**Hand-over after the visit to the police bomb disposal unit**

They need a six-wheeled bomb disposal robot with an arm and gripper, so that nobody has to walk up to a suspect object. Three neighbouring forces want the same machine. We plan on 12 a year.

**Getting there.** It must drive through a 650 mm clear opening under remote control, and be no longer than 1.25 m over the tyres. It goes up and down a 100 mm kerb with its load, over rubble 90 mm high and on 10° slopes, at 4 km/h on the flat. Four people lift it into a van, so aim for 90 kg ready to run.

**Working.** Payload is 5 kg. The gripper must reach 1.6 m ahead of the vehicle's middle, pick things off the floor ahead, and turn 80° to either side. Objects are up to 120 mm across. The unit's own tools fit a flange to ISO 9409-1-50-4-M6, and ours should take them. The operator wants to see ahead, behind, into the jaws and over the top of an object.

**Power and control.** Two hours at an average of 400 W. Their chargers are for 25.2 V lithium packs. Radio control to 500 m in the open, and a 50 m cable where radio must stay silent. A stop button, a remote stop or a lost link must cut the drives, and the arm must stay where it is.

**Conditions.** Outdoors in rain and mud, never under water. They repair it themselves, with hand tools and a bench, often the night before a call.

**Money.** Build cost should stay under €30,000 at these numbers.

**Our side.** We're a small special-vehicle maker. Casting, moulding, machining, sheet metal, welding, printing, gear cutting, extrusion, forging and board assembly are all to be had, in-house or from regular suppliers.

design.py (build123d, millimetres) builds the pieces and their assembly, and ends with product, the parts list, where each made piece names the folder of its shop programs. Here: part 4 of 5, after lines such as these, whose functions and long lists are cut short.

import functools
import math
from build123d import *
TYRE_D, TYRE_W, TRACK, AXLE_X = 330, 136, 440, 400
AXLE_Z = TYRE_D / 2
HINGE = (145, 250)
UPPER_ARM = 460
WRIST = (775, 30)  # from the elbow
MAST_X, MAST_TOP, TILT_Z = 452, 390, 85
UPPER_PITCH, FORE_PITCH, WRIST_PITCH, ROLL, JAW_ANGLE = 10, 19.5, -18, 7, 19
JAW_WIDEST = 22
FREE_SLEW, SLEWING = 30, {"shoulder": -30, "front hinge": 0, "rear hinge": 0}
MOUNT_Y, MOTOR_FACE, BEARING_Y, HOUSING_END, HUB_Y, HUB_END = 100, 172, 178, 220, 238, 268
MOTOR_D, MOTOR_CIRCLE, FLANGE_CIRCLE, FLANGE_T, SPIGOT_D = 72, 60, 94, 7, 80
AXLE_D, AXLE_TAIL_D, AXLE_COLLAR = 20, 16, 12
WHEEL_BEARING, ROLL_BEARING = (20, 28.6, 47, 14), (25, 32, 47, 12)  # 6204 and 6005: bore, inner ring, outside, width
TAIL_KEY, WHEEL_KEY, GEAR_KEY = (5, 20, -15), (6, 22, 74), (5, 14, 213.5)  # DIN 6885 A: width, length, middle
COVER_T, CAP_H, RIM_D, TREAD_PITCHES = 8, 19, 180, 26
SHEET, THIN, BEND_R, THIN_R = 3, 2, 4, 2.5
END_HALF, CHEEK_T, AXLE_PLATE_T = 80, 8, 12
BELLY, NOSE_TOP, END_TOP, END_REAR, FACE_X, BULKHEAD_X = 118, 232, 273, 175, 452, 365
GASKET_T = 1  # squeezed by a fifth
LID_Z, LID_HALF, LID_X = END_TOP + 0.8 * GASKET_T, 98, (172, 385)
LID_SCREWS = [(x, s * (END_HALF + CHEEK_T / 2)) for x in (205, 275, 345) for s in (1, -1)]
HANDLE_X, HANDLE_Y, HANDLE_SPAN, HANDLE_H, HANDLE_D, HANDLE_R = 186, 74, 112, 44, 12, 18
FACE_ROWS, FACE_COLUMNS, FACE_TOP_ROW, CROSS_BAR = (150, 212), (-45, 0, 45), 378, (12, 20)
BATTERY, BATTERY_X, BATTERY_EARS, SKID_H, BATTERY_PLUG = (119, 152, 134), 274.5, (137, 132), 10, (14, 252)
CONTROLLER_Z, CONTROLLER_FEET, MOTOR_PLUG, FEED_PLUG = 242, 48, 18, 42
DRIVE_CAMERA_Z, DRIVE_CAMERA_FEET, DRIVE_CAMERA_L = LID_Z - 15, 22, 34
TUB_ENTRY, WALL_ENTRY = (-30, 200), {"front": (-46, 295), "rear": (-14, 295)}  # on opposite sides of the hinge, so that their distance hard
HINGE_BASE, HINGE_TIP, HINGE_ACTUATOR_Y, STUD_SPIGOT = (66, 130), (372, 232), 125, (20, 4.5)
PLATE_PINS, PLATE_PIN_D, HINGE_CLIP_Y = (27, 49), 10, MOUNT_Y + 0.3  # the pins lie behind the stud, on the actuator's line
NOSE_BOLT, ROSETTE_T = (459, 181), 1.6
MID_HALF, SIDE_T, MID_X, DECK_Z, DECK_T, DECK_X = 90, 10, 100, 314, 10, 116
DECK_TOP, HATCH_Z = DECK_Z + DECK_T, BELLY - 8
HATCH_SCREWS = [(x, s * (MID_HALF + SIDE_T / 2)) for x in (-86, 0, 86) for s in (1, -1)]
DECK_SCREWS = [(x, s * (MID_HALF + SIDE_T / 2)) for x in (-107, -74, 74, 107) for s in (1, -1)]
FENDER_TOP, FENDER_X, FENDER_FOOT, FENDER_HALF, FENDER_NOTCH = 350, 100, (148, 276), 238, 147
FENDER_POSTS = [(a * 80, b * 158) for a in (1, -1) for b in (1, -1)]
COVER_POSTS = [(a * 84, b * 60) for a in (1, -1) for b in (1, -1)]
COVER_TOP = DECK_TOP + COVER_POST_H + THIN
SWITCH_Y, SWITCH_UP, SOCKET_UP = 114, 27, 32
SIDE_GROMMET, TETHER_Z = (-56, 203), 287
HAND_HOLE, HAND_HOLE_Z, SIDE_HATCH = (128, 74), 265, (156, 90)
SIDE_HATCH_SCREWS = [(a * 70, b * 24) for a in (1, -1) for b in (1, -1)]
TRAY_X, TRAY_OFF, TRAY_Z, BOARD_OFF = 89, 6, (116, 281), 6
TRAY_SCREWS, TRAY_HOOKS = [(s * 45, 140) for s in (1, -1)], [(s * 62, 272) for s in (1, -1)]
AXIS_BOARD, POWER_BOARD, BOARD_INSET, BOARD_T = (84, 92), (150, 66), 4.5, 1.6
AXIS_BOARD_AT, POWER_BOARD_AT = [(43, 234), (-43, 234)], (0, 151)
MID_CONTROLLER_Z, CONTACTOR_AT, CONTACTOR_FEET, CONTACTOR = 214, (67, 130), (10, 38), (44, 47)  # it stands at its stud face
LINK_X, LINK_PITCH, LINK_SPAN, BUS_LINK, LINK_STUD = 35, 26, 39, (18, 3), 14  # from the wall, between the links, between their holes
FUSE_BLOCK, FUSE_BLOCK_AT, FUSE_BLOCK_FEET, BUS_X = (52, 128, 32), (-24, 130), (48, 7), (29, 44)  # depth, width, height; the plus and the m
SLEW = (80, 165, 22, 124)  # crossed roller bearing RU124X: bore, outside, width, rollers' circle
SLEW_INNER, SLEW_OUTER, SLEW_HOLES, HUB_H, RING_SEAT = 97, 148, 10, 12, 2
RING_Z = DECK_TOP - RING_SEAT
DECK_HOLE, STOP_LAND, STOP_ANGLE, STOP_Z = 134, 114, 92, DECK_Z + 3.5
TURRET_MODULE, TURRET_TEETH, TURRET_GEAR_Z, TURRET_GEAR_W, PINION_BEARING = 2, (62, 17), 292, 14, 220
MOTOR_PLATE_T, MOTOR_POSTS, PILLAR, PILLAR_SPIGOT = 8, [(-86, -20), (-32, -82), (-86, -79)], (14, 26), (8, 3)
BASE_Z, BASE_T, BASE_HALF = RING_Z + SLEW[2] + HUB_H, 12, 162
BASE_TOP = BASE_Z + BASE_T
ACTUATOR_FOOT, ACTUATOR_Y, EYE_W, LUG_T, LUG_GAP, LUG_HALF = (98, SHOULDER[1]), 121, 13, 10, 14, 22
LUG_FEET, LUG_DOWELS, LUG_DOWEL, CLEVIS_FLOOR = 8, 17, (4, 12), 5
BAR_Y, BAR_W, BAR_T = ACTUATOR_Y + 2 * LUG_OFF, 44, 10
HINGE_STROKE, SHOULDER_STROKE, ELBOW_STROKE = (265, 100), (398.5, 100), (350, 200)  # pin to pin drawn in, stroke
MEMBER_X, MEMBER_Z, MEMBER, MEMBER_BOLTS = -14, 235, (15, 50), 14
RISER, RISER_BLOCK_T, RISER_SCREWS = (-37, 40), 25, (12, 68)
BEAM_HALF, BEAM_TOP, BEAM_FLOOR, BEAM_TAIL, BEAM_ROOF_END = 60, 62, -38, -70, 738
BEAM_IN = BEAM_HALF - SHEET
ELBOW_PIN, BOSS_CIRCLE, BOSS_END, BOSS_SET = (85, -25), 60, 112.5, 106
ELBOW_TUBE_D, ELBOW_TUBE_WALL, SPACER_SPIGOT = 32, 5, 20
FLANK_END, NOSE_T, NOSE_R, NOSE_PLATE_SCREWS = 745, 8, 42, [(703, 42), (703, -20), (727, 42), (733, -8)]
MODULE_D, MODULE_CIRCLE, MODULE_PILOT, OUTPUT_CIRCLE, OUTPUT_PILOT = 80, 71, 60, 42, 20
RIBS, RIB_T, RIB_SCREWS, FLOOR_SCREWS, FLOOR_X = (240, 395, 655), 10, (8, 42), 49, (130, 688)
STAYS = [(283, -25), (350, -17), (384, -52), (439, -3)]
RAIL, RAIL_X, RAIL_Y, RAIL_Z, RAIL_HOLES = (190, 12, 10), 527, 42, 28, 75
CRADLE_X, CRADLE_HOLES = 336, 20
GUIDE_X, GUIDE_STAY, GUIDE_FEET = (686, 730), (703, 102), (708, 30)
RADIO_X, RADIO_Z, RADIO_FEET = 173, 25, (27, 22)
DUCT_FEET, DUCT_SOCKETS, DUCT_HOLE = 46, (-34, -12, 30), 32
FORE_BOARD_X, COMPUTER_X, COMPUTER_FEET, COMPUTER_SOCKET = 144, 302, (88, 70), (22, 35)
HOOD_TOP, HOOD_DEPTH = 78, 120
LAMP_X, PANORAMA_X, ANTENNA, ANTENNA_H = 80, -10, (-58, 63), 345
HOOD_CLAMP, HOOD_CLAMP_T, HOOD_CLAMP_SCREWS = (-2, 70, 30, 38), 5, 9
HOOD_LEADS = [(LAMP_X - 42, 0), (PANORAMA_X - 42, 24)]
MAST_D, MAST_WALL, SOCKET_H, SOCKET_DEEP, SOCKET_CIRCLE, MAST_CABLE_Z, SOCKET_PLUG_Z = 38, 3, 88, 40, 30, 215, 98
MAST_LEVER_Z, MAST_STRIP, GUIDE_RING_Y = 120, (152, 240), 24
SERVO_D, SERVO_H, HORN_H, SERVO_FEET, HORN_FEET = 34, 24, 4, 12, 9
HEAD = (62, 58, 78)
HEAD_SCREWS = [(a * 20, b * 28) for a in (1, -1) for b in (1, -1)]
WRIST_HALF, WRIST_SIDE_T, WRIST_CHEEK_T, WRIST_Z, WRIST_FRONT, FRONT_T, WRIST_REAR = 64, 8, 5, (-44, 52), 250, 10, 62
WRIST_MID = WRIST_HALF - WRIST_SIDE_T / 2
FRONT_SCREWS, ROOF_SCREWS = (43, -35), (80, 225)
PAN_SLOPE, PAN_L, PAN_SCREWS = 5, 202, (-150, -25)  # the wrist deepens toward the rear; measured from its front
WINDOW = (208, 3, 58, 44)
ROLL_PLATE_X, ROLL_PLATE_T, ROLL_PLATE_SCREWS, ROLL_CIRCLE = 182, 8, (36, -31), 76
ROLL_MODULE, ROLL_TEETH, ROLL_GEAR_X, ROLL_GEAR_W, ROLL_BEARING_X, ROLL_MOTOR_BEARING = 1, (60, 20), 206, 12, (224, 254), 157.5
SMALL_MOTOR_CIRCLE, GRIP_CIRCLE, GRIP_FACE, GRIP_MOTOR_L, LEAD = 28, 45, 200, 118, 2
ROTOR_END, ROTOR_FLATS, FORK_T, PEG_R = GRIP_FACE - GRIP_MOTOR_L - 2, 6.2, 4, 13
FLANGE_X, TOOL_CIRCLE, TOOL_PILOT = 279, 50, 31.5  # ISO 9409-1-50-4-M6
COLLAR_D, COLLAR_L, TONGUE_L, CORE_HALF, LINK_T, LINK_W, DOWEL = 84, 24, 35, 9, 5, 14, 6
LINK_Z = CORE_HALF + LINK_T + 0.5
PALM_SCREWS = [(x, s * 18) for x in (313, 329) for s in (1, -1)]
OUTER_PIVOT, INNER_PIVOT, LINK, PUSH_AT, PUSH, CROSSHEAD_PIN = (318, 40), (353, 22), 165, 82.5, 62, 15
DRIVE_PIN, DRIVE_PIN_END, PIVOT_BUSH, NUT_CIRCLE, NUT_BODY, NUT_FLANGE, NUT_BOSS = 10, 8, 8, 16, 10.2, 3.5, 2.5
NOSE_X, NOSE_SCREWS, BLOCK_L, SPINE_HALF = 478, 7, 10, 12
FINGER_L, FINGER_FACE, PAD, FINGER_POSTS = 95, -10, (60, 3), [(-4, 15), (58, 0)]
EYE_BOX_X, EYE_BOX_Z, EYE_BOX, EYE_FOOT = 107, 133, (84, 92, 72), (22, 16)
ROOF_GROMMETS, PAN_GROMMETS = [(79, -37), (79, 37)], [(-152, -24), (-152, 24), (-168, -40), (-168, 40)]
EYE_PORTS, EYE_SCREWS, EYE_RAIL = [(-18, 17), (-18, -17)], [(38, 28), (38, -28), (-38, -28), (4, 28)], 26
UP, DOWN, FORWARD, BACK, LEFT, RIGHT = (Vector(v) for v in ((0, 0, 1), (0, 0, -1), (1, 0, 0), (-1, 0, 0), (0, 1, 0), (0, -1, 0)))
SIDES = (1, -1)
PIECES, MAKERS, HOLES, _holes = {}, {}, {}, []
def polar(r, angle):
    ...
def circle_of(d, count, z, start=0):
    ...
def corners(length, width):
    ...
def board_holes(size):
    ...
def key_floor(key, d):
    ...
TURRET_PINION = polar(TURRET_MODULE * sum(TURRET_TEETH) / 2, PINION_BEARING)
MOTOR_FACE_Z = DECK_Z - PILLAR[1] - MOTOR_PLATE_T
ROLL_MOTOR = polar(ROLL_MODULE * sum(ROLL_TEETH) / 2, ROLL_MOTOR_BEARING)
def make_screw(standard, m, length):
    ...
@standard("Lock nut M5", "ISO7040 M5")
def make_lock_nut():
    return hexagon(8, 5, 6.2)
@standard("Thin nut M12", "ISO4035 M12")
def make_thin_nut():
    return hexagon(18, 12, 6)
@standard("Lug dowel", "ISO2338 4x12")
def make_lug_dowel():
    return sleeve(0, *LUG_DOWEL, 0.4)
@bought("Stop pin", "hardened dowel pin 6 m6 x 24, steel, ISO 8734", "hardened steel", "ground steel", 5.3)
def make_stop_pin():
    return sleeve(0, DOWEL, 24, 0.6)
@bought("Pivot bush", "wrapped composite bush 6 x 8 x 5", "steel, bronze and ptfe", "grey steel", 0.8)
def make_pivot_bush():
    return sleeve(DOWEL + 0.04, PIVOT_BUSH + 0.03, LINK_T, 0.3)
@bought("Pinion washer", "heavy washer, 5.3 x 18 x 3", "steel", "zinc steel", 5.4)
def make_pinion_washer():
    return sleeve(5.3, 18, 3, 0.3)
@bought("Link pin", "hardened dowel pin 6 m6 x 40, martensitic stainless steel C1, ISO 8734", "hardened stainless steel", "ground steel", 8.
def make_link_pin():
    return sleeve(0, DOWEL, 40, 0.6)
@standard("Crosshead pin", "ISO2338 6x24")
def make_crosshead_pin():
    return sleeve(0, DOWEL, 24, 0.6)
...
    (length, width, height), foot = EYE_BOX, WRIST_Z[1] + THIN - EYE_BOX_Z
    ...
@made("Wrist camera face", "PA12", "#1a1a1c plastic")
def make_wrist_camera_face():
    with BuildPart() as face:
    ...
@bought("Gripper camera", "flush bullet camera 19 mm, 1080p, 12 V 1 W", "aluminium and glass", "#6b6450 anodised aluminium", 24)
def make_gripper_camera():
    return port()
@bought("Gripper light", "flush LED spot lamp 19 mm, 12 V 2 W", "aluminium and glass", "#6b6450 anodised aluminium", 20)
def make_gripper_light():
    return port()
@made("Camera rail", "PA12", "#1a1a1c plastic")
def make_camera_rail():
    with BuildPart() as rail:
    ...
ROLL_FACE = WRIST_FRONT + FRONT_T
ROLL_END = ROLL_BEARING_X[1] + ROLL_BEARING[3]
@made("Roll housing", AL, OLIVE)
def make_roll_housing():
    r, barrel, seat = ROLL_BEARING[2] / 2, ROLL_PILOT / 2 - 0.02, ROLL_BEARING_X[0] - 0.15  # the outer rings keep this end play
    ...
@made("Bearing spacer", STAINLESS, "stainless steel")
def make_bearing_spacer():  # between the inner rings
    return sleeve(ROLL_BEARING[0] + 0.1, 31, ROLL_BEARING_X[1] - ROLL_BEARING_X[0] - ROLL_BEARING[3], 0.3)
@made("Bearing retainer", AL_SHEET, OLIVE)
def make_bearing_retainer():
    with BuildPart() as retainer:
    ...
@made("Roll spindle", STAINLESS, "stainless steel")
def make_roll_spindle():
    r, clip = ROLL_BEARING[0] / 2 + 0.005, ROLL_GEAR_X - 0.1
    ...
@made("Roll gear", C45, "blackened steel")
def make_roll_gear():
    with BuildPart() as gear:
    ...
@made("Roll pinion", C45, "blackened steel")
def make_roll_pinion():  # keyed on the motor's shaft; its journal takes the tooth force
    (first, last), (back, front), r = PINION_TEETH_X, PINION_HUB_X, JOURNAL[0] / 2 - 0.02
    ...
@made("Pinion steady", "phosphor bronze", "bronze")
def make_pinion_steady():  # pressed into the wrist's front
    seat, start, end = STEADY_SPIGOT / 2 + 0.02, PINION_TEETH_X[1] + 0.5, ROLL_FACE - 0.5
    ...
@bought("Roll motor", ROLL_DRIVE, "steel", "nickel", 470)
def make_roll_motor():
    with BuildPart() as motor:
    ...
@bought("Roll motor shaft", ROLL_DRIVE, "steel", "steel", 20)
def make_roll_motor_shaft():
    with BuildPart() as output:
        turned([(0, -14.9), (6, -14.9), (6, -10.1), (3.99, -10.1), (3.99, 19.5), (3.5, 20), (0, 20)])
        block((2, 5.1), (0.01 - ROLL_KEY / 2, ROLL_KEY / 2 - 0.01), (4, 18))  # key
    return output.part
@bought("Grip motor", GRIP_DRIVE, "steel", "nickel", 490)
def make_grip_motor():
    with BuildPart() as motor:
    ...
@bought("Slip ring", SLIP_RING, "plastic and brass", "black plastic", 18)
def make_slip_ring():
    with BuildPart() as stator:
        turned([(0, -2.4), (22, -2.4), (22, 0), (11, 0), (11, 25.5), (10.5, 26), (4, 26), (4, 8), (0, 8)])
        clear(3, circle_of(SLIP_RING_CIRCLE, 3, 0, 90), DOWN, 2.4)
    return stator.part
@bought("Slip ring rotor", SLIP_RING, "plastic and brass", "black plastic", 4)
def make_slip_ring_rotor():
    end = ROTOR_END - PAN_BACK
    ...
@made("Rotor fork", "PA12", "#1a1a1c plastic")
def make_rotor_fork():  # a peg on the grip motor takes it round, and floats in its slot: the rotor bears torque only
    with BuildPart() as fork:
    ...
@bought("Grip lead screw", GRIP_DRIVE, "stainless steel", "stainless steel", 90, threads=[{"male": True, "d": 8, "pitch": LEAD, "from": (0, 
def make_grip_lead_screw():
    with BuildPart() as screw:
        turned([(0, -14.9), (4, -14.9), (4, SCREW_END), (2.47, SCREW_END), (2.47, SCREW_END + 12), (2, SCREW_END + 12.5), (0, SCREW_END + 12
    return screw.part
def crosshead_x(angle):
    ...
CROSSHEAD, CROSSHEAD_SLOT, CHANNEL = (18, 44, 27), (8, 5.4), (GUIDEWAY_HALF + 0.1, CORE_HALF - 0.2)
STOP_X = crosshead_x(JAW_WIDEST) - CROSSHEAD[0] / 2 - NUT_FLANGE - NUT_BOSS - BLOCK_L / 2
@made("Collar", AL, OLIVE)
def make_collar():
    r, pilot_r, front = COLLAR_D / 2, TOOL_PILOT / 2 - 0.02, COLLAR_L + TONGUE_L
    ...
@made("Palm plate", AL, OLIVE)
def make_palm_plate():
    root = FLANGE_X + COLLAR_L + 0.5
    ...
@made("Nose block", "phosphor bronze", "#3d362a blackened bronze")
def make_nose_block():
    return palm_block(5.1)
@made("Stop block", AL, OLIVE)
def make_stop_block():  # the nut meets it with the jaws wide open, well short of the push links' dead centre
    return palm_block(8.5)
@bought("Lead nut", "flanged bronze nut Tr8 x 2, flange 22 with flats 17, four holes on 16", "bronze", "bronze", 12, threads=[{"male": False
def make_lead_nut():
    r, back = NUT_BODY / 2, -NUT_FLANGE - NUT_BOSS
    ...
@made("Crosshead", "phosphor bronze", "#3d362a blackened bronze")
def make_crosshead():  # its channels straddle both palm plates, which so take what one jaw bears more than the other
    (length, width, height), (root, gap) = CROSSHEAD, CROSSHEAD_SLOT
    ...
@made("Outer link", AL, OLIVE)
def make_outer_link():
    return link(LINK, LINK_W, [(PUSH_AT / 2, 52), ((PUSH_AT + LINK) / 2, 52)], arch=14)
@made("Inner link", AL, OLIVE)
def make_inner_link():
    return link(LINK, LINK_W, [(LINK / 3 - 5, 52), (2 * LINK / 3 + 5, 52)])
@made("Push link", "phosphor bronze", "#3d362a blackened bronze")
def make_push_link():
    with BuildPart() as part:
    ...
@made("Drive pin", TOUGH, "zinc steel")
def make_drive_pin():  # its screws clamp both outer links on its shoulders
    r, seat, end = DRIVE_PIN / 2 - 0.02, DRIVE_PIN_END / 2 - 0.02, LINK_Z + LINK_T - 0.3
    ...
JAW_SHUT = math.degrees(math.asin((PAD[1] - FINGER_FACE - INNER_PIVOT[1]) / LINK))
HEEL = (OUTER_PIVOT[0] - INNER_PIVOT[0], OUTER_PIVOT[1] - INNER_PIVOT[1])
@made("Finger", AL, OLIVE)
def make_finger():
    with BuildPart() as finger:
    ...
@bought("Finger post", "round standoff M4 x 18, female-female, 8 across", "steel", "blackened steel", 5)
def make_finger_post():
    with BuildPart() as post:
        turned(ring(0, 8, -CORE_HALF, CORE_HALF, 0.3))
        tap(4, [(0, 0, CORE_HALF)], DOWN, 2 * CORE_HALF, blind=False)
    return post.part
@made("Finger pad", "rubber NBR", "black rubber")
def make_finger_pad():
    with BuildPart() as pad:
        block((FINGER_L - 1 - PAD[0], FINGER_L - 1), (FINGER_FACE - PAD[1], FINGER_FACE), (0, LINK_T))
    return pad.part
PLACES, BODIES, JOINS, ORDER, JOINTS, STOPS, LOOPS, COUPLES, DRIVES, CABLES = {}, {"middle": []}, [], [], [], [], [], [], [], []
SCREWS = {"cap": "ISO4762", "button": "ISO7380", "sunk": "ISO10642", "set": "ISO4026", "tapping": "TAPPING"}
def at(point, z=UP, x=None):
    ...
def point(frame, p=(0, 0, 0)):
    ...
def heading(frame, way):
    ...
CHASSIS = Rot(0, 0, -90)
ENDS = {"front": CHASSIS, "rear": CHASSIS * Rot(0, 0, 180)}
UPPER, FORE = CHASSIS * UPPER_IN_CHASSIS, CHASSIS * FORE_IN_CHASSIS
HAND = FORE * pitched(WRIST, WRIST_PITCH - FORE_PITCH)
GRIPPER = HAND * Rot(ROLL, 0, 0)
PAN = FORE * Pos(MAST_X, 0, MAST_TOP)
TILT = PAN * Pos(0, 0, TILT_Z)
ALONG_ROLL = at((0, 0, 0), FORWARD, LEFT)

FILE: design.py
class Unit:
    """An assembly that is built in one place: its frame, the body that it belongs to, and its steps."""

    def __init__(self, name, frame, body):
        self.name, self.frame, self.body, self.steps = name, frame, body, []

    def seen_from(self, frame, body):
        """The same assembly, worked on in another frame."""
        other = Unit(self.name, frame, body)
        other.steps = self.steps
        return other

    def step(self, copies, way, travel):
        self.steps.append({"put": copies, "from": heading(self.frame, way), "travel": travel})
        return copies

    def copy(self, piece, place, body=None):
        PLACES.setdefault(piece, []).append(self.frame * place)
        BODIES.setdefault(body or self.body, []).append(f"{piece}-{len(PLACES[piece])}")
        return BODIES[body or self.body][-1]

    def put(self, piece, place=Pos(), way=UP, travel=60, body=None):
        return self.step([self.copy(piece, place, body)], way, travel)[0]

    def put_all(self, piece, places, way=UP, travel=60, body=None):
        return self.step([self.copy(piece, place, body) for place in places], way, travel)

    def put_bought(self, parts, way=UP, travel=60):
        """The parts of one bought unit, each (piece, place, body)."""
        return self.step([self.copy(*part) for part in parts], way, travel)

    def screws(self, kind, m, length, spots, way, body=None, black=False):
        name = f"{kind.capitalize()} screw {m}x{length}" if kind == "tapping" else f"{kind.capitalize()} screw M{m}x{length} thread lock" + ", black" * black
        if name not in PIECES:
            entry = {"bought": f"{SCREWS[kind]} {'M' * (kind != 'tapping')}{m}x{length}", "finish": "blackened steel" if black else "stainless steel"}
            PIECES[name], MAKERS[name] = entry, functools.cache(functools.partial(make_screw, SCREWS[kind], m, length))
        return self.put_all(name, [at(p, -way) for p in spots], -way, length + 5, body)

    def take(self, unit, way=UP, travel=150):
        ORDER.append({"group": unit.name, "steps": unit.steps})
        self.step(["@" + unit.name], way, travel)


def join(how, piece, *others):
    JOINS.extend([piece, other, how] for other in others)


def joint(name, on, moves, frame, axis=LEFT, limits=None, kind="hinge", **more):
    JOINTS.append({"name": name, "type": kind, "on": on, "moves": moves, "at": point(frame), "axis": heading(frame, axis), **({"range": limits} if limits else {}), **more})


def loop(a, b, frame, axis=LEFT):
    LOOPS.append({"between": [a, b], "at": point(frame), "axis": heading(frame, axis)})


def drive(name, by, rated, peak, speed, brake=True, **more):
    """An actuator's figures are those at its worst lever; peaks are those at the bridges' limit of 3.7 A, or 1.8 A for the roll."""
    DRIVES.append({"joint": name, "by": by, "rated": rated, "peak": peak, "speed": speed, "brake": brake, **more})


def meshing(teeth, bearing):
    """How far a pinion that stands on this bearing from its wheel is turned to mesh."""
    pitch = 360 / teeth[0]
    return bearing + 180 + 180 / teeth[1] - (round(bearing / pitch) * pitch - bearing) * teeth[0] / teeth[1]


def aimed(base, tip, y):
    """An actuator's place between two pins, and its length."""
    run, rise = tip[0] - base[0], tip[1] - base[1]
    return Pos(base[0], y, base[1]) * Rot(0, math.degrees(math.atan2(run, rise)), 0), math.hypot(run, rise)


def actuator(unit, name, parts, base, tip, y, stroke, on, pushes, way, travel):
    place, length = aimed(base, tip, y)
    copies = unit.put_bought([(part, place, f"{name} case") for part in parts[:-1]] + [(parts[-1], place * Pos(0, 0, length), f"{name} rod")], way, travel)
    joint(f"{name} swing", on, f"{name} case", unit.frame * place)
    joint(f"{name} stroke", f"{name} case", f"{name} rod", unit.frame * place, UP, [stroke[0] - length, sum(stroke) - length], "slide")
    loop(f"{name} rod", pushes, unit.frame * place * Pos(0, 0, length))
    return [copies[0], copies[-1]]


def outward(x, side):
    return Pos(x, 0, AXLE_Z) * Rot(-90 * side, 0, 0)


def wheel_name(section, side):
    return f"{section} {'left' if (side > 0) != (section == 'rear') else 'right'} wheel"


def fit_axle(hull, x, side, screw_length, socket=0):
    """The motor's socket looks back, or is turned down by so many degrees."""
    wheel, frame, width = wheel_name(hull.body, side), hull.frame * outward(x, side), WHEEL_BEARING[3]
    spindle = Unit(f"{wheel} spindle", frame, wheel)
    axle = spindle.put("Axle", Pos(0, 0, BEARING_Y))
    for z, way in ((BEARING_Y, DOWN), (BEARING_Y + width + AXLE_COLLAR, UP)):
        inner, _ = spindle.put_bought([("Wheel bearing inner ring", Pos(0, 0, z)), ("Wheel bearing outer ring", Pos(0, 0, z), hull.body)], way, 70)
        join("press", axle, inner)
    spindle.put("Motor key", Pos(key_floor(TAIL_KEY, AXLE_TAIL_D), 0, BEARING_Y + TAIL_KEY[2]), FORWARD, 30)
    cover = Unit(f"{wheel} cover", frame, hull.body)
    join("press", cover.put("Seal cover", Pos(0, 0, HOUSING_END)), cover.put("Axle seal", Pos(0, 0, HOUSING_END + 0.5), UP, 15))
    unit = Unit(f"{wheel} axle unit", frame, hull.body)
    unit.put("Axle housing", Pos(0, 0, MOUNT_Y))
    unit.take(spindle, UP, 80)
    unit.take(cover, UP, 60)
    motor = unit.put_bought([("Wheel motor", Pos(0, 0, MOTOR_FACE) * Rot(0, 0, -side * socket)), ("Wheel motor output", Pos(0, 0, MOTOR_FACE), wheel)], DOWN, 90)
    unit.screws("cap", 5, 65, circle_of(MOTOR_CIRCLE, 4, HOUSING_END + COVER_T, 45), DOWN)
    unit.put("Seal sleeve", Pos(0, 0, BEARING_Y + 2 * width + AXLE_COLLAR), UP, 55, wheel)
    unit.put("Wheel key", Pos(key_floor(WHEEL_KEY, AXLE_D), 0, BEARING_Y + WHEEL_KEY[2]), FORWARD, 40, wheel)
    hull.take(unit, LEFT * side, 110)
    hull.screws("cap", 6, screw_length, axle_screws(x, side * (MOUNT_Y + FLANGE_T)), RIGHT * side)
    joint(wheel, hull.body, wheel, hull.frame * Pos(x, side * TRACK / 2, AXLE_Z))
    drive(wheel, motor, 25, 40, 450)


def fit_wheel(robot, section, frame, x, side):
    wheel = robot.seen_from(frame * outward(x, side), wheel_name(section, side))
    tyre, _ = wheel.put_bought([("Tyre", Pos(0, 0, TRACK / 2)), ("Rim", Pos(0, 0, TRACK / 2))], UP, 130)
    wheel.put("Hub cap", Pos(0, 0, HUB_END), UP, 30)
    wheel.screws("sunk", 8, 35, [(0, 0, HUB_END + CAP_H)], DOWN)
    return [wheel.body, tyre]


def fit_stud(unit, place, plate):
    """An actuator stud on the left of a plate of this thickness."""
    x, z = place
    unit.put("Actuator stud", at((x, MOUNT_Y, z), LEFT), LEFT, 20)
    unit.screws("sunk", 12, 20, [(x, MOUNT_Y - plate, z)], LEFT)


def fit_entry(unit, x, place, out):
    """A cable entry on the face of a wall that looks this way; its screws go in from behind."""
    unit.put("Cable entry", at((x, *place), UP, out), out, 20)
    unit.screws("button", 4, 10, entry_screws(x - out.X * SHEET, place), out)


def end_section(name):
    end = Unit(f"{name} section", ENDS[name], name)
    tub = end.put("End tub")
    cheeks = [end.put("Cheek", Pos(0, s * (END_HALF + CHEEK_T / 2), 0), LEFT * s, 20) for s in SIDES]
    join("weld", tub, *cheeks)  # TIG fillets
    bulkhead = end.put("Bulkhead", travel=80)
    join("weld", bulkhead, *cheeks)
    bars = end.put_all("Cross bar", [Pos(FACE_X - SHEET - CROSS_BAR[0] / 2, 0, z) for z in FACE_ROWS], FORWARD, 70)
    for bar in bars + [end.put("Cross bar", Pos(FACE_TOP_ROW, 0, NOSE_TOP - SHEET - CROSS_BAR[0] / 2) * Rot(0, -90, 0), UP, 70)]:
        join("weld", bar, *cheeks)
    ears = [(BATTERY_X + a, b) for a, b in corners(*BATTERY_EARS)]
    join("press", tub, *end.put_all("Battery nut", [at((x, y, BELLY), DOWN) for x, y in ears], DOWN, 10))
    fit_entry(end, END_REAR, TUB_ENTRY, BACK)
    plate = Unit(f"{name} stud plate", ENDS[name], name)
    left = plate.put("Axle plate", Pos(0, MOUNT_Y - AXLE_PLATE_T / 2, 0))
    fit_stud(plate, HINGE_TIP, AXLE_PLATE_T)
    end.take(plate, LEFT, 20)
    right = end.put("Axle plate", Pos(0, AXLE_PLATE_T / 2 - MOUNT_Y, 0), RIGHT, 20)
    for s, cheek, outer in zip(SIDES, cheeks, (left, right)):
        for dowel in end.put_all("Plate pin", [at(p, LEFT * s, UP) for p in plate_pins(s * END_HALF)], LEFT * s, 30):
            join("press", dowel, cheek, outer)
        end.screws("button", 5, 20, [(NOSE_BOLT[0], s * END_HALF, NOSE_BOLT[1])], LEFT * s)
        fit_axle(end, AXLE_X, s, 30)
    join("press", bulkhead, end.put("Cable bush", at((BULKHEAD_X - SHEET, 0, DRIVE_CAMERA_Z), BACK), BACK, 15))
    end.put("Wheel controller", Pos(BULKHEAD_X - SHEET, 0, CONTROLLER_Z) * Rot(0, 0, 180), BACK, 40)
    end.screws("button", 4, 10, [(BULKHEAD_X, s * CONTROLLER_FEET, CONTROLLER_Z) for s in SIDES], BACK)
    end.steps.append({"put": [end.copy("Face cover", Pos())], "path": [heading(end.frame, FORWARD * 1.8), heading(end.frame, UP * 130)]})
    end.screws("button", 5, 12, [(FACE_X, y, z) for y in FACE_COLUMNS for z in FACE_ROWS], BACK)
    end.screws("button", 5, 12, [(FACE_TOP_ROW, y, NOSE_TOP) for y in FACE_COLUMNS], DOWN)
    camera = Unit(f"{name} camera", ENDS[name] * Pos(BULKHEAD_X, 0, DRIVE_CAMERA_Z), name)
    join("glue", camera.put("Driving camera shell"), camera.put("Bullet camera", at((DRIVE_CAMERA_L, 0, 0), FORWARD), BACK, 45))
    end.take(camera, FORWARD, 30)
    end.screws("tapping", 2.9, 9.5, [(BULKHEAD_X - SHEET, s * DRIVE_CAMERA_FEET, DRIVE_CAMERA_Z) for s in SIDES], FORWARD)
    end.put("Battery", Pos(BATTERY_X, 0, BELLY + SHEET), UP, 160)
    end.screws("cap", 6, 12, [(x, y, BELLY + SHEET + 4) for x, y in ears], DOWN)
    return end


def close_up(robot):
    """Lids and hatches go on when all leads are plugged in."""
    for name, frame in ENDS.items():
        end, lid = robot.seen_from(frame, name), Unit(f"{name} lid", frame * Pos(0, 0, LID_Z), name)
        lid.put("Lid")
        feet = [(HANDLE_X + k * HANDLE_SPAN, s * HANDLE_Y, 0) for k in (0, 1) for s in SIDES]
        lid.put_all("Handle rosette", [Pos(x, y, SHEET) for x, y, _ in feet], UP, 10)
        lid.put_all("Handle", [Pos(HANDLE_X, s * HANDLE_Y, SHEET + ROSETTE_T) for s in SIDES], UP, 20)
        lid.screws("button", 5, 12, feet, UP)
        end.put("Lid gasket", Pos(0, 0, END_TOP), UP, 10)
        end.take(lid, UP, 50)
        end.screws("button", 4, 12, [(x, y, LID_Z + SHEET) for x, y in LID_SCREWS], DOWN)
        flank = robot.seen_from(frame * at((0, MOUNT_Y, HAND_HOLE_Z), LEFT, FORWARD), "middle")
        flank.put("Side hatch gasket", travel=10)
        flank.put("Side hatch", Pos(0, 0, 0.8 * GASKET_T), travel=20)
        flank.screws("button", 4, 12, [(x, y, 0.8 * GASKET_T + SHEET) for x, y in SIDE_HATCH_SCREWS], DOWN)
    robot.put("Hatch gasket", Pos(0, 0, HATCH_Z), DOWN, 10)
    robot.put("Belly hatch", Pos(0, 0, HATCH_TOP), DOWN, 20)
    robot.screws("button", 4, 10, [(x, y, HATCH_TOP - SHEET) for x, y in HATCH_SCREWS], UP)


def middle_hull(robot):
    wall = robot.put("Tray wall")
    plates = [robot.put("Side plate", Rot(0, 0, 90 - 90 * s) * Pos(0, MID_HALF + SIDE_T / 2, 0), LEFT * s, 20) for s in SIDES]
    join("weld", wall, *plates)  # TIG fillets
    back = robot.put("Middle wall", way=BACK, travel=80)
    join("weld", back, *plates)
    for s, panel in zip(SIDES, (wall, back)):
        join("glue", panel, robot.put("Wall seal", Pos(s * (MID_X - SHEET / 2), 0, WALL_Z[1]), UP, 15))
    for s, plate in zip(SIDES, plates):
        join("press", plate, *robot.put_all("Shaft bush", [at((k * HINGE[0], s * MID_HALF, HINGE[1]), RIGHT * s) for k in SIDES], RIGHT * s, 20))
        join("press", plate, robot.put("Side grommet" if s > 0 else "Twin side grommet", at((s * SIDE_GROMMET[0], s * MID_HALF, SIDE_GROMMET[1]), LEFT * s, UP), RIGHT * s, 20))
    join("press", wall, *robot.put_all("Tray hook", [at((MID_X, y, z), BACK) for y, z in TRAY_HOOKS], FORWARD, 20))
    robot.put("Hull grommet", at((MID_X, 0, TETHER_Z), BACK), FORWARD, 15)
    for name, frame in ENDS.items():
        fit_stud(robot.seen_from(frame, "middle"), HINGE_BASE, SIDE_T)
        fit_entry(robot.seen_from(frame, "middle"), MID_X, WALL_ENTRY[name], FORWARD)
    robot.put("Wheel controller", Pos(SHEET - MID_X, 0, MID_CONTROLLER_Z), FORWARD, 60)
    robot.put("Contactor", Pos(SHEET - MID_X, *CONTACTOR_AT), FORWARD, 60)
    robot.put_bought([(part, Pos(SHEET - MID_X, *FUSE_BLOCK_AT)) for part in ("Fuse block", "Negative bus bar")], DOWN, 50)
    robot.screws("button", 4, 10, WALL_SCREWS, FORWARD)
    links = robot.seen_from(CHASSIS * Pos(SHEET - MID_X, CONTACTOR_AT[0], CONTACTOR_AT[1] - BUS_LINK[1]), "middle")
    studs = [at(p, DOWN) for p in link_studs(0) + link_studs(-LINK_SPAN)]
    links.put_all("Bus link", [Pos(*p) for p in link_studs(-LINK_SPAN / 2)], DOWN, 30)
    for nut, place in zip(links.put_all("Link nut", studs, DOWN, 30), studs):
        join("press", nut, links.put("Stud cap", place * Pos(0, 0, 1.5), DOWN, 30))
    tray = Unit("board tray", CHASSIS * Pos(TRAY_X, 0, 0), "middle")
    sheet = tray.put("Board tray")
    join("press", sheet, *tray.put_all("Tray standoff", [at((0, y, z), FORWARD) for y, z in TRAY_SCREWS], BACK, 15))
    join("press", sheet, *tray.put_all("Board standoff", [at((THIN, y, z), BACK) for y, z in tray_standoffs()], FORWARD, 15))
    for piece, size, (y, z) in [("Power board", POWER_BOARD, POWER_BOARD_AT)] + [("Axis board", AXIS_BOARD, p) for p in AXIS_BOARD_AT]:
        tray.put(piece, at((-BOARD_OFF, y, z), BACK, RIGHT), BACK, 20)
        tray.screws("button", 3, 8, [(-BOARD_OFF - BOARD_T, y + a, z + b) for a, b in board_holes(size)], FORWARD)
    robot.take(tray, DOWN, 210)
    robot.screws("button", 4, 10, [(MID_X, y, z) for y, z in TRAY_SCREWS], BACK)


def hinge_on(robot, name):
    section, pivot = end_section(name), Pos(HINGE[0], 0, HINGE[1])
    here = robot.seen_from(ENDS[name], name)
    here.take(section, FORWARD, 80)
    here.put("Hinge shaft", pivot * at((0, 0, 0), LEFT), LEFT, 220)  # it floats in cheeks and bushes, and is counted with the cheeks
    for s in SIDES:
        here.put("Hinge circlip", pivot * at((0, s * (HINGE_CLIP_Y + 0.05), 0), LEFT * s, UP), LEFT * s, 8)
    by = actuator(here, f"{name} hinge", ["Hinge actuator", "Hinge actuator rod"], HINGE_BASE, HINGE_TIP, HINGE_ACTUATOR_Y, HINGE_STROKE, "middle", name, LEFT, 200)
    for (x, z), body in ((HINGE_BASE, "middle"), (HINGE_TIP, name)):
        here.put("Pin circlip", at((x, HINGE_ACTUATOR_Y + LUG_GAP / 2 + 0.05, z), LEFT, UP), LEFT, 8, body)
    joint(f"{name} hinge", "middle", name, ENDS[name] * pivot, LEFT, [-30, 30])
    drive(f"{name} hinge", by, 340, 340, 2.5)


def turret_on(robot):
    deck, ring_top = Unit("deck", CHASSIS, "middle"), RING_Z + SLEW[2]
    deck.put("Deck", Pos(0, 0, DECK_Z))
    deck.put_bought([("Turret bearing outer ring", Pos(0, 0, RING_Z)), ("Turret bearing inner ring", Pos(0, 0, RING_Z), "turret")], UP, 20)
    deck.screws("cap", 5, 25, ring_screws(SLEW_OUTER, ring_top - 5.4), DOWN)
    wheel = Unit("turret wheel", CHASSIS, "turret")
    gear, stop = wheel.put("Turret gear", Pos(0, 0, TURRET_GEAR_Z)), wheel.put("Stop pin", at((40.5, 0, STOP_Z), FORWARD), FORWARD, 30)
    join("press", gear, stop)
    deck.take(wheel, DOWN, 40)
    deck.screws("button", 5, 40, ring_screws(SLEW_INNER, TURRET_GEAR_Z), UP, "turret")
    gearbox, face = Unit("turret drive", CHASSIS, "middle"), MOTOR_FACE_Z
    spin = Rot(0, 0, meshing(TURRET_TEETH, PINION_BEARING))
    gearbox.put("Motor plate", Pos(0, 0, face))
    gearbox.put_all("Motor pillar", [Pos(x, y, DECK_Z - PILLAR[1] / 2) for x, y in MOTOR_POSTS], UP, 10)
    gearbox.screws("cap", 5, 12, [(x, y, face) for x, y in MOTOR_POSTS], UP)
    case = Pos(*TURRET_PINION, face) * Rot(0, 0, 90)
    motor = gearbox.put_bought([("Turret motor", case), ("Turret motor shaft", Pos(*TURRET_PINION, face) * spin, "turret pinion"), ("Turret encoder", case)], DOWN, 35)[:2]
    gearbox.screws("sunk", 5, 16, turret_motor_screws(face + MOTOR_PLATE_T), DOWN)
    pinion, top = gearbox.put("Turret pinion", Pos(*TURRET_PINION, TURRET_GEAR_Z - 1) * spin, UP, 25, "turret pinion"), TURRET_GEAR_Z + TURRET_GEAR_W + 1
    gearbox.put("Pinion washer", Pos(*TURRET_PINION, top), UP, 10, "turret pinion")
    gearbox.screws("button", 5, 12, [(*TURRET_PINION, top + 3)], DOWN, "turret pinion")
    deck.take(gearbox, DOWN, 40)
    deck.screws("cap", 5, 16, [(x, y, DECK_TOP) for x, y in MOTOR_POSTS], DOWN)
    robot.take(deck, UP, 130)
    robot.screws("cap", 6, 20, [(x, y, DECK_TOP) for x, y in DECK_SCREWS], DOWN)
    robot.put_all("Post", [Pos(x, y, DECK_TOP) for x, y in FENDER_POSTS], UP, 30)
    robot.put_all("Cover post", [Pos(x, y, DECK_TOP) for x, y in COVER_POSTS], UP, 30)
    robot.put("Turret cover", Pos(0, 0, COVER_TOP), UP, 40)
    fender = Unit("fender", CHASSIS, "middle")
    fender.put("Fender")
    for piece, end, y, up in (("Key switch", 1, SWITCH_Y, SWITCH_UP), ("Charge socket", 1, -SWITCH_Y, SWITCH_UP), ("Tether socket", 1, 0, SOCKET_UP), ("Stop button", -1, SWITCH_Y, SWITCH_UP)):
        slope = on_fender(end, y, up)
        fender.put(piece, slope.location, slope.z_dir, 40)
        fender.put("Panel nut", slope.offset(-THIN - 3).location * Rot(0, 0, 30), -slope.z_dir, 35)
    robot.take(fender, UP, 90)
    robot.screws("button", 5, 35, [(x, y, FENDER_TOP) for x, y in FENDER_POSTS] + [(x, y, COVER_TOP) for x, y in COVER_POSTS], DOWN)
    join("press", robot.put("Turret hub", Pos(0, 0, ring_top), UP, 20, "turret"), robot.put("Turret seal", Pos(0, 0, COVER_TOP), UP, 20, "turret"))
    base = Unit("arm base", CHASSIS, "turret")
    table = base.put("Arm base", Pos(0, 0, BASE_Z))
    for name, piece in zip(FORKS, ("Elbow clevis", "Left shoulder clevis", "Right shoulder clevis")):
        join("press", table, *base.put_all("Lug dowel", [Pos(*p) for p in clevis_dowels(name, BASE_TOP - LUG_DOWEL[1] / 2)], UP, 15))
        base.put(piece, travel=50)
        base.screws("cap", 6, 16, clevis_screws(name, BASE_Z + LUG_SEAT), UP)
    robot.take(base, UP, 20)
    robot.screws("cap", 5, 35, ring_screws(SLEW_INNER, BASE_TOP), DOWN, "turret")
    join("press", table, robot.put("Turret cable seal", Pos(0, 0, BASE_Z + 4), UP, 15, "turret"))
    joint("turret", "middle", "turret", CHASSIS * Pos(0, 0, RING_Z + SLEW[2] / 2), UP, [-90, 90], after=SLEWING)  # the stop pin meets the deck 2 degrees further on
    joint("turret pinion", "middle", "turret pinion", CHASSIS * Pos(*TURRET_PINION, face), UP)
    COUPLES.append({"follows": "turret pinion", "drive": "turret", "ratio": -TURRET_TEETH[0] / TURRET_TEETH[1], "between": [pinion, gear]})
    drive("turret", motor, 60, 90, 15)


def pin(unit, piece, place, half, side, body):
    """A headed pin through what lies within half of this place, its head on this side, and its circlip."""
    x, y, z = place
    unit.put(piece, at((x, y + side * half, z), LEFT * side, UP), LEFT * side, 2 * half + 10, body)
    unit.put("Pin circlip", at((x, y - side * (half + 0.55), z), RIGHT * side, UP), RIGHT * side, 8, body)


def upper_arm():
    arm = Unit("upper arm", UPPER, "upper arm")
    arm.put("Cross member", Pos(MEMBER_X, 0, MEMBER_Z))
    for s in SIDES:
        bar = arm.put("Arm bar", Pos(0, s * BAR_Y, 0), LEFT * s, 20)
        join("press", bar, arm.put("Shoulder bush", at((0, s * (BAR_Y - BAR_T / 2), 0), RIGHT * s), RIGHT * s, 20))
        join("press", bar, arm.put("Elbow spacer", at((0, s * (BAR_Y - BAR_T / 2), UPPER_ARM), LEFT * s), RIGHT * s, 20))
        arm.screws("button", 8, 25, [(MEMBER_X, s * (BAR_Y + BAR_T / 2), MEMBER_Z + k * MEMBER_BOLTS) for k in SIDES], RIGHT * s)
    foot = MEMBER_FOOT - RISER_BLOCK_T
    arm.put("Riser block", Pos(0, 0, MEMBER_FOOT), DOWN, 20)
    arm.screws("cap", 6, 35, [(MEMBER_X, y, foot) for y in RISER_SCREWS], UP)
    tube = arm.put("Riser tube", Pos(*RISER, RISER_FOOT), DOWN, 50)
    arm.screws("set", 4, 8, [(RISER[0] - 11.9 - 8, RISER[1], foot + RISER_BLOCK_T / 2)], FORWARD)
    join("glue", tube, arm.put("Junction box", Pos(*RISER, RISER_FOOT), DOWN, 15), arm.put("Harness sleeve", Pos(*RISER, MEMBER_FOOT), UP, 60))
    return arm


def mast():
    head = Unit("camera head", PAN, "pan")
    horn = at((0, TILT_FACE, 0), RIGHT, FORWARD)
    eye = Unit("head camera", TILT, "tilt")
    eye.put("Head shell")
    tilt = eye.put_bought([("Head servo", horn, "pan"), ("Head servo horn", horn * Rot(0, 0, 90))], RIGHT, 20)
    eye.screws("cap", 3, 6, [(s * HORN_FEET, TILT_FACE + 3, 0) for s in SIDES], RIGHT)
    eye.put("Zoom camera", Pos(3 - HEAD[0] / 2, 0, 0), FORWARD, 70)
    eye.screws("button", 3, 8, [(-HEAD[0] / 2, 0, s * 13) for s in SIDES], FORWARD)
    eye.put("Head window", Pos(HEAD[0] / 2 - THIN, 0, 0), FORWARD, 10)
    eye.screws("tapping", 2.9, 9.5, [(HEAD[0] / 2, y, z) for y, z in HEAD_SCREWS], BACK)
    head.put("Head bracket")
    pan = head.put_bought([("Head servo", Pos()), ("Head servo horn", Pos(), "forearm")], DOWN, 35)
    head.screws("button", 3, 12, [(s * SERVO_FEET, 0, BRACKET_TOP) for s in SIDES], DOWN)
    head.take(eye, LEFT, 70)
    head.screws("button", 3, 16, [(s * SERVO_FEET, BRACKET_OUT, TILT_Z) for s in SIDES], LEFT)
    head.put("Mast plug", Pos(), DOWN, 10, "forearm")
    head.screws("button", 3, 10, [(0, s * HORN_FEET, -6) for s in SIDES], UP, "forearm")
    joint("mast pan", "forearm", "pan", PAN * Pos(0, 0, HORN_H + 5), UP, [-170, 170])
    joint("mast tilt", "pan", "tilt", TILT * Pos(0, TILT_FACE - HORN_H - 5, 0), LEFT, [-60, 60])
    drive("mast pan", pan, 1.5, 2.5, 45, False)
    drive("mast tilt", tilt, 1.5, 2.5, 45, False)
    return head


def elbow_housing():
    housing = Unit("elbow housing", FORE * Pos(0, 0, HOOD_TOP), "forearm")
    housing.put("Elbow housing")
    housing.put("Hood clamp", travel=10)
    housing.screws("cap", 5, 16, clamp_screws(HOOD_CLAMP_T), DOWN)
    housing.put_all("Lock nut M5", [at(p, DOWN) for p in clamp_screws(-THIN)], DOWN, 15)
    housing.put_all("Sheet grommet", [Pos(x, y, -THIN) for x, y in HOOD_LEADS], DOWN, 15)
    housing.put_bought([(part, Pos(LAMP_X, 0, 0)) for part in ("Lamp", "Lamp reflector", "Lamp glass")], UP, 20)
    housing.put("Panoramic camera", Pos(PANORAMA_X, 0, 0), UP, 20)
    housing.screws("button", 6, 12, [(x, 0, -THIN) for x in (LAMP_X, PANORAMA_X)], UP)
    for s in SIDES:
        place = Pos(ANTENNA[0], s * ANTENNA[1], 0)
        housing.put_bought([("Antenna base", place), ("Antenna", place)], UP, 20)
        housing.put("Thin nut M12", place * Pos(0, 0, -THIN - 6), DOWN, 15)
    return housing

def forearm():
    arm, under = Unit("forearm", FORE, "forearm"), BEAM_TOP - SHEET
    flank = lambda s, points, out=0: [(x, s * (BEAM_HALF + out), z) for x, z in points]
    channel = arm.put("Forearm beam")
    join("press", channel, *arm.put_all("Board standoff", [at((x, y, BEAM_TOP), DOWN) for x, y in FORE_STANDOFFS], UP, 15))
    join("press", channel, *arm.put_all("Clinch nut", [at((x, y, under), DOWN) for x, y in ROOF_NUTS], DOWN, 10))
    for s in SIDES:
        join("press", channel, *arm.put_all("Clinch nut", [at(p, RIGHT * s) for p in flank(s, FLANK_NUTS, -SHEET)], RIGHT * s, 10))
    arm.put("Duct grommet", Pos(DUCT_HOLE_X, 0, under), DOWN, 15)
    arm.put("Axis board", at((FORE_BOARD_X, 0, BEAM_TOP - 8), DOWN, FORWARD), DOWN, 140)
    arm.screws("button", 3, 8, [(x, y, BEAM_TOP - 8 - BOARD_T) for x, y in FORE_STANDOFFS[:4]], UP)
    arm.put("Computer", at((COMPUTER_X, 0, BEAM_TOP - 8), DOWN, FORWARD), DOWN, 140)
    arm.screws("button", 3, 8, [(x, y, BEAM_TOP - 8 - 3) for x, y in FORE_STANDOFFS[4:]], UP)
    arm.put_all("Hull grommet", [Pos(x, y, under) for x, y in HOOD_LEADS], DOWN, 15)
    arm.put("Mast socket", Pos(MAST_X, 0, BEAM_TOP), UP, 20)
    arm.put("Mast doubler", Pos(0, 0, under), DOWN, 120)
    arm.screws("button", 4, 16, [(x, y, under - DOUBLER[2]) for x, y in MAST_SCREWS], UP)
    arm.screws("button", 3, 8, [(MAST_X + 22, 0, SOCKET_PLUG_Z)], BACK)
    tube = Unit("elbow tube", FORE, "forearm")
    barrel = tube.put("Elbow tube", at((0, 0, 0), LEFT))
    for s in SIDES:
        join("press", barrel, tube.put("Shaft bush", at((0, s * BOSS_END, 0), LEFT * s), LEFT * s, 20))
        join("press", channel, arm.put("Pin spacer", at((ELBOW_PIN[0], s * BEAM_IN, ELBOW_PIN[1]), LEFT * s), RIGHT * s, 6))
    arm.take(tube, LEFT, 240)
    for s in SIDES:
        arm.put("Elbow boss", at((0, s * BEAM_HALF, 0), LEFT * s, FORWARD), LEFT * s, 60)
        arm.screws("cap", 5, 16, flank(s, BOSS_SCREWS, 6), RIGHT * s)
        nuts = [arm.copy("Lock nut M5", at(p, RIGHT * s)) for p in flank(s, BOSS_SCREWS, -SHEET)]
        arm.steps.append({"put": nuts, "path": [heading(FORE, RIGHT * s * 15), heading(FORE, DOWN * 110)]})
    arm.screws("set", 5, 6, [(ELBOW_TUBE_D / 2 + 6, s * BOSS_SET, 0) for s in SIDES], BACK)
    arm.put_all("Forearm rib", [Pos(x, 0, 0) for x in RIBS], DOWN, 140)
    arm.put_all("Stay", [at((x, 0, z), LEFT) for x, z in STAYS if z > BEAM_FLOOR], DOWN, 80)
    nose = Unit("wrist drive", FORE * Pos(WRIST[0], 0, WRIST[1]), "forearm")
    motor = nose.put_bought([("Wrist motor", at((0, 0, 0), RIGHT, BACK)), ("Wrist motor output", Rot(0, WRIST_PITCH - FORE_PITCH, 0) * at((0, 0, 0), RIGHT, BACK), "wrist")])
    for s in SIDES:
        place = Pos(0, s * (BEAM_IN - NOSE_T / 2), 0)
        if s > 0:  # the bush is pressed into the plate alone, over a ring anvil; its end then centres the plate on the motor
            idler = Unit("wrist idler", nose.frame, "forearm")
            join("press", idler.put("Left nose plate", place, LEFT), idler.put("Shoulder bush", at((0, BEAM_IN, 0), LEFT), LEFT, 20))
            nose.take(idler, LEFT, 30)
        else:
            nose.put("Right nose plate", place, RIGHT, 30)
        nose.screws("sunk", 4, 16, about_wrist(MODULE_CIRCLE, s * BEAM_IN, 22.5), RIGHT * s)
    arm.take(nose, FORWARD, 70)
    for s in SIDES:
        arm.screws("button", 5, 10, flank(s, NOSE_PLATE_SCREWS), RIGHT * s)
    arm.put("Forearm floor", Pos(0, 0, BEAM_FLOOR), DOWN, 50)
    arm.screws("button", 4, 12, [(x, s * FLOOR_SCREWS, BEAM_FLOOR) for x in RIBS for s in SIDES], UP)
    arm.put_all("Stay", [at((x, 0, z), LEFT) for x, z in STAYS if z < BEAM_FLOOR], DOWN, 40)
    arm.put("Cable guide", travel=20)
    arm.screws("button", 4, 10, [(GUIDE_FEET[0], s * GUIDE_FEET[1], BEAM_TOP + SHEET) for s in SIDES], DOWN)
    guide = Unit("guide stay", FORE * at((GUIDE_STAY[0], 0, GUIDE_STAY[1]), LEFT), "forearm")
    join("press", guide.put("Stay"), guide.put("Guide ring", Pos(0, 0, GUIDE_RING_Y), UP, 45))
    arm.take(guide, UP, 30)
    for s in SIDES:
        arm.screws("button", 5, 12, flank(s, FLANK_SCREWS + STAYS + [GUIDE_STAY]), RIGHT * s)
        arm.put("Rail", at((RAIL_X, s * BEAM_HALF, RAIL_Z), LEFT * s, FORWARD), LEFT * s, 20)
        arm.screws("sunk", 4, 20, flank(s, [(x, RAIL_Z) for x in RAIL_SCREWS], RAIL[2]), RIGHT * s)
        arm.put("Radio", at((RADIO_X, s * BEAM_HALF, RADIO_Z), LEFT * s, FORWARD), LEFT * s, 20)
        arm.screws("button", 4, 40, flank(s, RADIO_SCREWS, 31), RIGHT * s)
    arm.put_all("Rail", [Pos(RAIL_X, s * RAIL_Y, BEAM_TOP) for s in SIDES], UP, 20)
    arm.screws("sunk", 4, 20, [(x, s * RAIL_Y, BEAM_TOP + RAIL[2]) for x in RAIL_SCREWS for s in SIDES], DOWN)
    arm.put("Tool cradle", Pos(CRADLE_X, 0, BEAM_TOP), UP, 20)
    arm.screws("button", 4, 16, [(CRADLE_X + s * CRADLE_HOLES, 0, BEAM_TOP + 9) for s in SIDES], DOWN)
    duct = Unit("cable cover", FORE * Pos(RADIO_X, 0, BEAM_TOP), "forearm")
    duct.put("Cable cover")
    duct.put_all("Arm socket", [at((55, y, 10), FORWARD) for y in DUCT_SOCKETS], FORWARD, 15)
    duct.put_all("Socket nut", [at((51, y, 10), BACK, LEFT) for y in DUCT_SOCKETS], BACK, 10)
    arm.take(duct, UP, 30)
    arm.screws("button", 4, 25, [(RADIO_X, s * DUCT_FEET, BEAM_TOP + 19) for s in SIDES], DOWN)
    joint("wrist pitch", "forearm", "wrist", HAND, LEFT, [FORE_PITCH - WRIST_PITCH - 60, FORE_PITCH - WRIST_PITCH + 60])
    drive("wrist pitch", motor, 50, 90, 15)
    return arm


def roll_unit():
    """The bearings are pressed onto the spindle by their inner rings; the whole then slides into the housing."""
    spindle, turning = Unit("roll spindle", HAND * ALONG_ROLL, "roll"), Rot(0, 0, ROLL)
    journal = spindle.put("Roll spindle", turning)
    spindle.put("Bearing retainer", Pos(0, 0, ROLL_END), DOWN, 80, "wrist")
    for x in reversed(ROLL_BEARING_X):
        inner, _ = spindle.put_bought([("Roll bearing inner ring", Pos(0, 0, x)), ("Roll bearing outer ring", Pos(0, 0, x), "wrist")], DOWN, 80)
        join("press", journal, inner)
        if x > ROLL_BEARING_X[0]:
            spindle.put("Bearing spacer", Pos(0, 0, ROLL_BEARING_X[0] + ROLL_BEARING[3]), DOWN, 70)
    unit = Unit("roll unit", HAND * ALONG_ROLL, "wrist")
    join("press", unit.put("Wrist front", ALONG_ROLL.inverse() * Pos(WRIST_FRONT, 0, 0)), unit.put("Pinion steady", Pos(*ROLL_MOTOR), DOWN, 20))
    unit.put("Roll housing", travel=50)
    unit.take(spindle, UP, 80)
    unit.screws("button", 5, 16, circle_of(ROLL_CIRCLE, 8, ROLL_END + SHEET), DOWN)
    return unit, turning


def wrist():
    unit, turning = roll_unit()
    unit.put("Gear key", turning * Pos(key_floor(GEAR_KEY, ROLL_BEARING[0]), 0, GEAR_KEY[2]), Vector(*polar(1, ROLL)), 70, "roll")
    gear = unit.put("Roll gear", turning, DOWN, 30, "roll")
    unit.put("Spindle circlip", turning * Pos(0, 0, ROLL_GEAR_X - 1.35) * Rot(0, 0, 180), DOWN, 15, "roll")
    grip = unit.put_bought([("Grip motor", turning * Pos(0, 0, GRIP_FACE), "roll"), ("Grip lead screw", turning * Pos(0, 0, GRIP_FACE), "grip screw")], DOWN, 280)
    unit.screws("cap", 3, 10, circle_of(GRIP_CIRCLE, 4, GRIP_FACE - 4, 45 + ROLL), UP, "roll")
    unit.screws("set", 3, 10, [(*polar(PEG_R, 90 + ROLL), ROTOR_END - FORK_T)], UP, "roll")  # the peg for the slip ring's fork
    gearbox, spin = Unit("roll drive", HAND * ALONG_ROLL, "wrist"), Rot(0, 0, ROLL + meshing(ROLL_TEETH, ROLL_MOTOR_BEARING - ROLL))
    gearbox.put("Roll motor plate", ALONG_ROLL.inverse() * Pos(ROLL_PLATE_X, 0, 0))
    face = Pos(*ROLL_MOTOR, ROLL_PLATE_X)
    motor = gearbox.put_bought([("Roll motor", face * Rot(0, 0, ROLL_MOTOR_BEARING)), ("Roll motor shaft", face * spin, "roll pinion")], DOWN, 45)
    gearbox.screws("button", 3, 12, [(y, z, x) for x, y, z in roll_motor_screws(ROLL_PLATE_X + ROLL_PLATE_T)], DOWN)
    pinion = gearbox.put("Roll pinion", Pos(*ROLL_MOTOR) * spin, UP, 30, "roll pinion")
    unit.take(gearbox, DOWN, 120)
    hand = Unit("wrist", HAND, "wrist")
    hand.take(unit)
    for s in SIDES:
        side = hand.put("Wrist side", Pos(0, s * WRIST_MID, 0), LEFT * s, 20)
        hand.screws("button", 4, 16, [(ROLL_PLATE_X + ROLL_PLATE_T / 2, s * WRIST_HALF, z) for z in ROLL_PLATE_SCREWS], RIGHT * s)
        join("glue", side, hand.put("Wrist window", Pos(WINDOW[0], s * (WRIST_IN + SHEET / 2), WINDOW[1]), LEFT * s, 20))
    hand.screws("sunk", 4, 20, [(ROLL_FACE, s * WRIST_MID, z) for s in SIDES for z in FRONT_SCREWS], BACK)
    below = hand.seen_from(HAND * UNDERSIDE.location, "wrist")
    pan, capsule = Unit("wrist pan", HAND, "wrist"), ALONG_ROLL * Pos(0, 0, PAN_BACK)
    pan.put("Wrist pan", UNDERSIDE.location)
    _, rotor = pan.put_bought([("Slip ring", capsule), ("Slip ring rotor", capsule * turning, "roll")], BACK, 45)
    pan.screws("tapping", 2.9, 6.5, slip_ring_screws(PAN_BACK - 2.4), FORWARD)
    join("glue", rotor, pan.put("Rotor fork", ALONG_ROLL * Pos(0, 0, ROTOR_END) * turning, FORWARD, 10, "roll"))
    ORDER.append({"group": pan.name, "steps": pan.steps})
    hand.steps.append({"put": ["@" + pan.name], "path": [heading(HAND, UNDERSIDE.x_dir * -6), heading(HAND, DOWN * 125)]})
    below.put("Pan frame", Pos(0, 0, -THIN), DOWN, 10)
    below.screws("button", 4, 12, [(x, s * WRIST_MID, -THIN - SHEET) for x in PAN_SCREWS for s in SIDES], UP)
    for piece, places in (("Motor lead grommet", PAN_GROMMETS[:2]), ("Sheet grommet", PAN_GROMMETS[2:])):
        below.put_all(piece, [Pos(x, y, -THIN) for x, y in places], DOWN, 15)
    hand.take(wrist_roof(), UP, 20)
    hand.screws("button", 4, 10, [(x, s * WRIST_MID, WRIST_Z[1] + THIN) for x in ROOF_SCREWS for s in SIDES], DOWN)
    jaws = hand.seen_from(GRIPPER, "roll")
    gripper_on(jaws, grip)
    joint("wrist roll", "wrist", "roll", HAND * Pos(sum(ROLL_BEARING_X) / 2, 0, 0), FORWARD, [-180, 180])
    joint("roll pinion", "wrist", "roll pinion", HAND * ALONG_ROLL * face, UP)
    COUPLES.append({"follows": "roll pinion", "drive": "wrist roll", "ratio": -ROLL_TEETH[0] / ROLL_TEETH[1], "between": [pinion, gear]})
    drive("wrist roll", motor, 10, 18, 60)
    return hand


def wrist_roof():
    roof, (length, width, _) = Unit("wrist roof", HAND * Pos(EYE_BOX_X, 0, EYE_BOX_Z), "wrist"), EYE_BOX
    roof.put("Wrist camera shell")
    face = roof.put("Wrist camera face", Pos(length / 2, 0, 0), FORWARD, 25)
    roof.screws("tapping", 2.9, 9.5, [(length / 2 + SHEET, y, z) for y, z in EYE_SCREWS], BACK)
    for piece, (y, z) in zip(("Gripper camera", "Gripper light"), EYE_PORTS):
        join("glue", face, roof.put(piece, at((length / 2 + SHEET, y, z), FORWARD), FORWARD, 35))
    roof.put("Camera rail", at((-8, width / 2, 0), LEFT, FORWARD), LEFT, 15)
    roof.screws("tapping", 2.9, 9.5, [(s * EYE_RAIL - 8, width / 2 + 3, 0) for s in SIDES], RIGHT)
    roof.put("Wrist roof", Pos(-EYE_BOX_X, 0, WRIST_Z[1] - EYE_BOX_Z), DOWN, 10)
    roof.screws("tapping", 2.9, 9.5, [(a, b, WRIST_Z[1] - EYE_BOX_Z) for a, b in corners(2 * EYE_FOOT[0], 2 * EYE_FOOT[1])], UP)
    roof.put_all("Sheet grommet", [Pos(x - EYE_BOX_X, y, WRIST_Z[1] - EYE_BOX_Z) for x, y in ROOF_GROMMETS], DOWN, 15)
    return roof


def gripper_on(hand, motor):
    nut_x = crosshead_x(JAW_ANGLE)
    hand.put("Collar", Pos(FLANGE_X, 0, 0), FORWARD, 210)
    hand.screws("cap", 6, 25, about_roll(TOOL_CIRCLE, FLANGE_X + COLLAR_L - 7), BACK)
    yoke = Unit("crosshead", GRIPPER, "crosshead")
    crosshead, back = yoke.put("Crosshead", Pos(nut_x, 0, 0)), nut_x - CROSSHEAD[0] / 2
    nut = yoke.put("Lead nut", Pos(back, 0, 0) * ALONG_ROLL, BACK, 15)
    yoke.screws("button", 3, 10, about_roll(NUT_CIRCLE, back - NUT_FLANGE), FORWARD)
    for s, side in zip(SIDES, ("left", "right")):
        run, out = polar(PUSH_AT, JAW_ANGLE)
        x, y = OUTER_PIVOT[0] + run, s * (OUTER_PIVOT[1] + out)
        yoke.put("Push link", Pos(x, y, -LINK_T / 2) * Rot(0, 0, math.degrees(math.atan2(s * CROSSHEAD_PIN - y, nut_x - x))), LEFT * s, 30, f"{side} push link")
        join("press", crosshead, yoke.put("Crosshead pin", Pos(nut_x, s * CROSSHEAD_PIN, -12), UP, 35))
    stop = hand.put("Stop block", Pos(STOP_X, 0, 0), FORWARD, 95)
    hand.take(yoke, FORWARD, 125)
    hand.put("Nose block", Pos(NOSE_X, 0, 0), FORWARD, 20)
    for k in SIDES:
        layer = Rot(90 - 90 * k, 0, 0) * Pos(0, 0, CORE_HALF)
        join("press", hand.put("Palm plate", layer, UP * k, 45), *hand.put_all("Pivot bush", [layer * Pos(x, s * y) for x, y in (OUTER_PIVOT, INNER_PIVOT) for s in SIDES], UP * k, 10))
        hand.screws("button", 5, 12, [(x, y, k * (CORE_HALF + LINK_T)) for x, y in PALM_SCREWS], DOWN * k)
        hand.screws("sunk", 3, 12, [(x, s * NOSE_SCREWS, k * (CORE_HALF + LINK_T)) for x in (STOP_X, NOSE_X) for s in SIDES], DOWN * k)
    for s, side in zip(SIDES, ("left", "right")):
        outer, inner = (Pos(x, s * y) * Rot(0, 0, s * JAW_ANGLE) for x, y in (OUTER_PIVOT, INNER_PIVOT))
        finger = Unit(f"{side} finger", GRIPPER * Pos((inner * Pos(LINK, 0)).position) * Rot(90 - 90 * s, 0, 0), f"{side} finger")
        for k in SIDES:
            layer = Pos(0, 0, k * (CORE_HALF + LINK_T / 2) - LINK_T / 2)
            blade = finger.put("Finger", layer, UP * k, 20)
            join("press", blade, *finger.put_all("Pivot bush", [layer, layer * Pos(*HEEL)], UP * k, 10))
            join("glue", blade, finger.put("Finger pad", layer, RIGHT, 10))
            if k > 0:
                finger.put_all("Finger post", [Pos(x, y) for x, y in FINGER_POSTS], DOWN, 10)
            finger.screws("button", 4, 12, [(x, y, k * (CORE_HALF + LINK_T)) for x, y in FINGER_POSTS], DOWN * k)
        hand.take(finger, LEFT * s, 60)
        hand.put("Drive pin", outer * Pos(PUSH_AT, 0), UP, 30, f"{side} outer link")
        for piece, place in (("Outer link", outer), ("Inner link", inner)):
            body = f"{side} {piece.lower()}"
            plates = [hand.put(piece, place * Pos(0, 0, k * (LINK_Z + LINK_T / 2)) * Rot(90 - 90 * s, 0, 0) * Pos(0, 0, -LINK_T / 2), UP * k, 35, body) for k in SIDES]
            for dowel in hand.put_all("Link pin", [place * Pos(x, 0, -20) for x in (0, LINK)], UP, 50, body):
                join("press", dowel, *plates)
            joint(body, "roll", body, GRIPPER * place, UP)
        for k in SIDES:
            hand.screws("button", 5, 8, [point(outer, (PUSH_AT, 0, k * (LINK_Z + LINK_T)))], DOWN * k, f"{side} outer link")
        joint(f"{side} finger", f"{side} outer link", f"{side} finger", GRIPPER * outer * Pos(LINK, 0), UP)
        joint(f"{side} push link", f"{side} outer link", f"{side} push link", GRIPPER * outer * Pos(PUSH_AT, 0), UP)
        loop(f"{side} finger", f"{side} inner link", GRIPPER * inner * Pos(LINK, 0), UP)
        loop(f"{side} push link", "crosshead", GRIPPER * Pos(nut_x, s * CROSSHEAD_PIN), UP)
    joint("grip", "roll", "crosshead", GRIPPER * Pos(nut_x, 0, 0), FORWARD, [crosshead_x(JAW_WIDEST) - nut_x, crosshead_x(JAW_SHUT) - nut_x], "slide")
    STOPS.append({"joint": "grip", "at": crosshead_x(JAW_WIDEST) - nut_x, "between": [nut, stop]})
    joint("grip screw", "roll", "grip screw", GRIPPER * Pos(GRIP_FACE, 0, 0), FORWARD)
    COUPLES.append({"follows": "grip screw", "drive": "grip", "ratio": -360 / LEAD, "between": [motor[1], nut]})
    drive("grip", motor, 1700, 2300, 6)
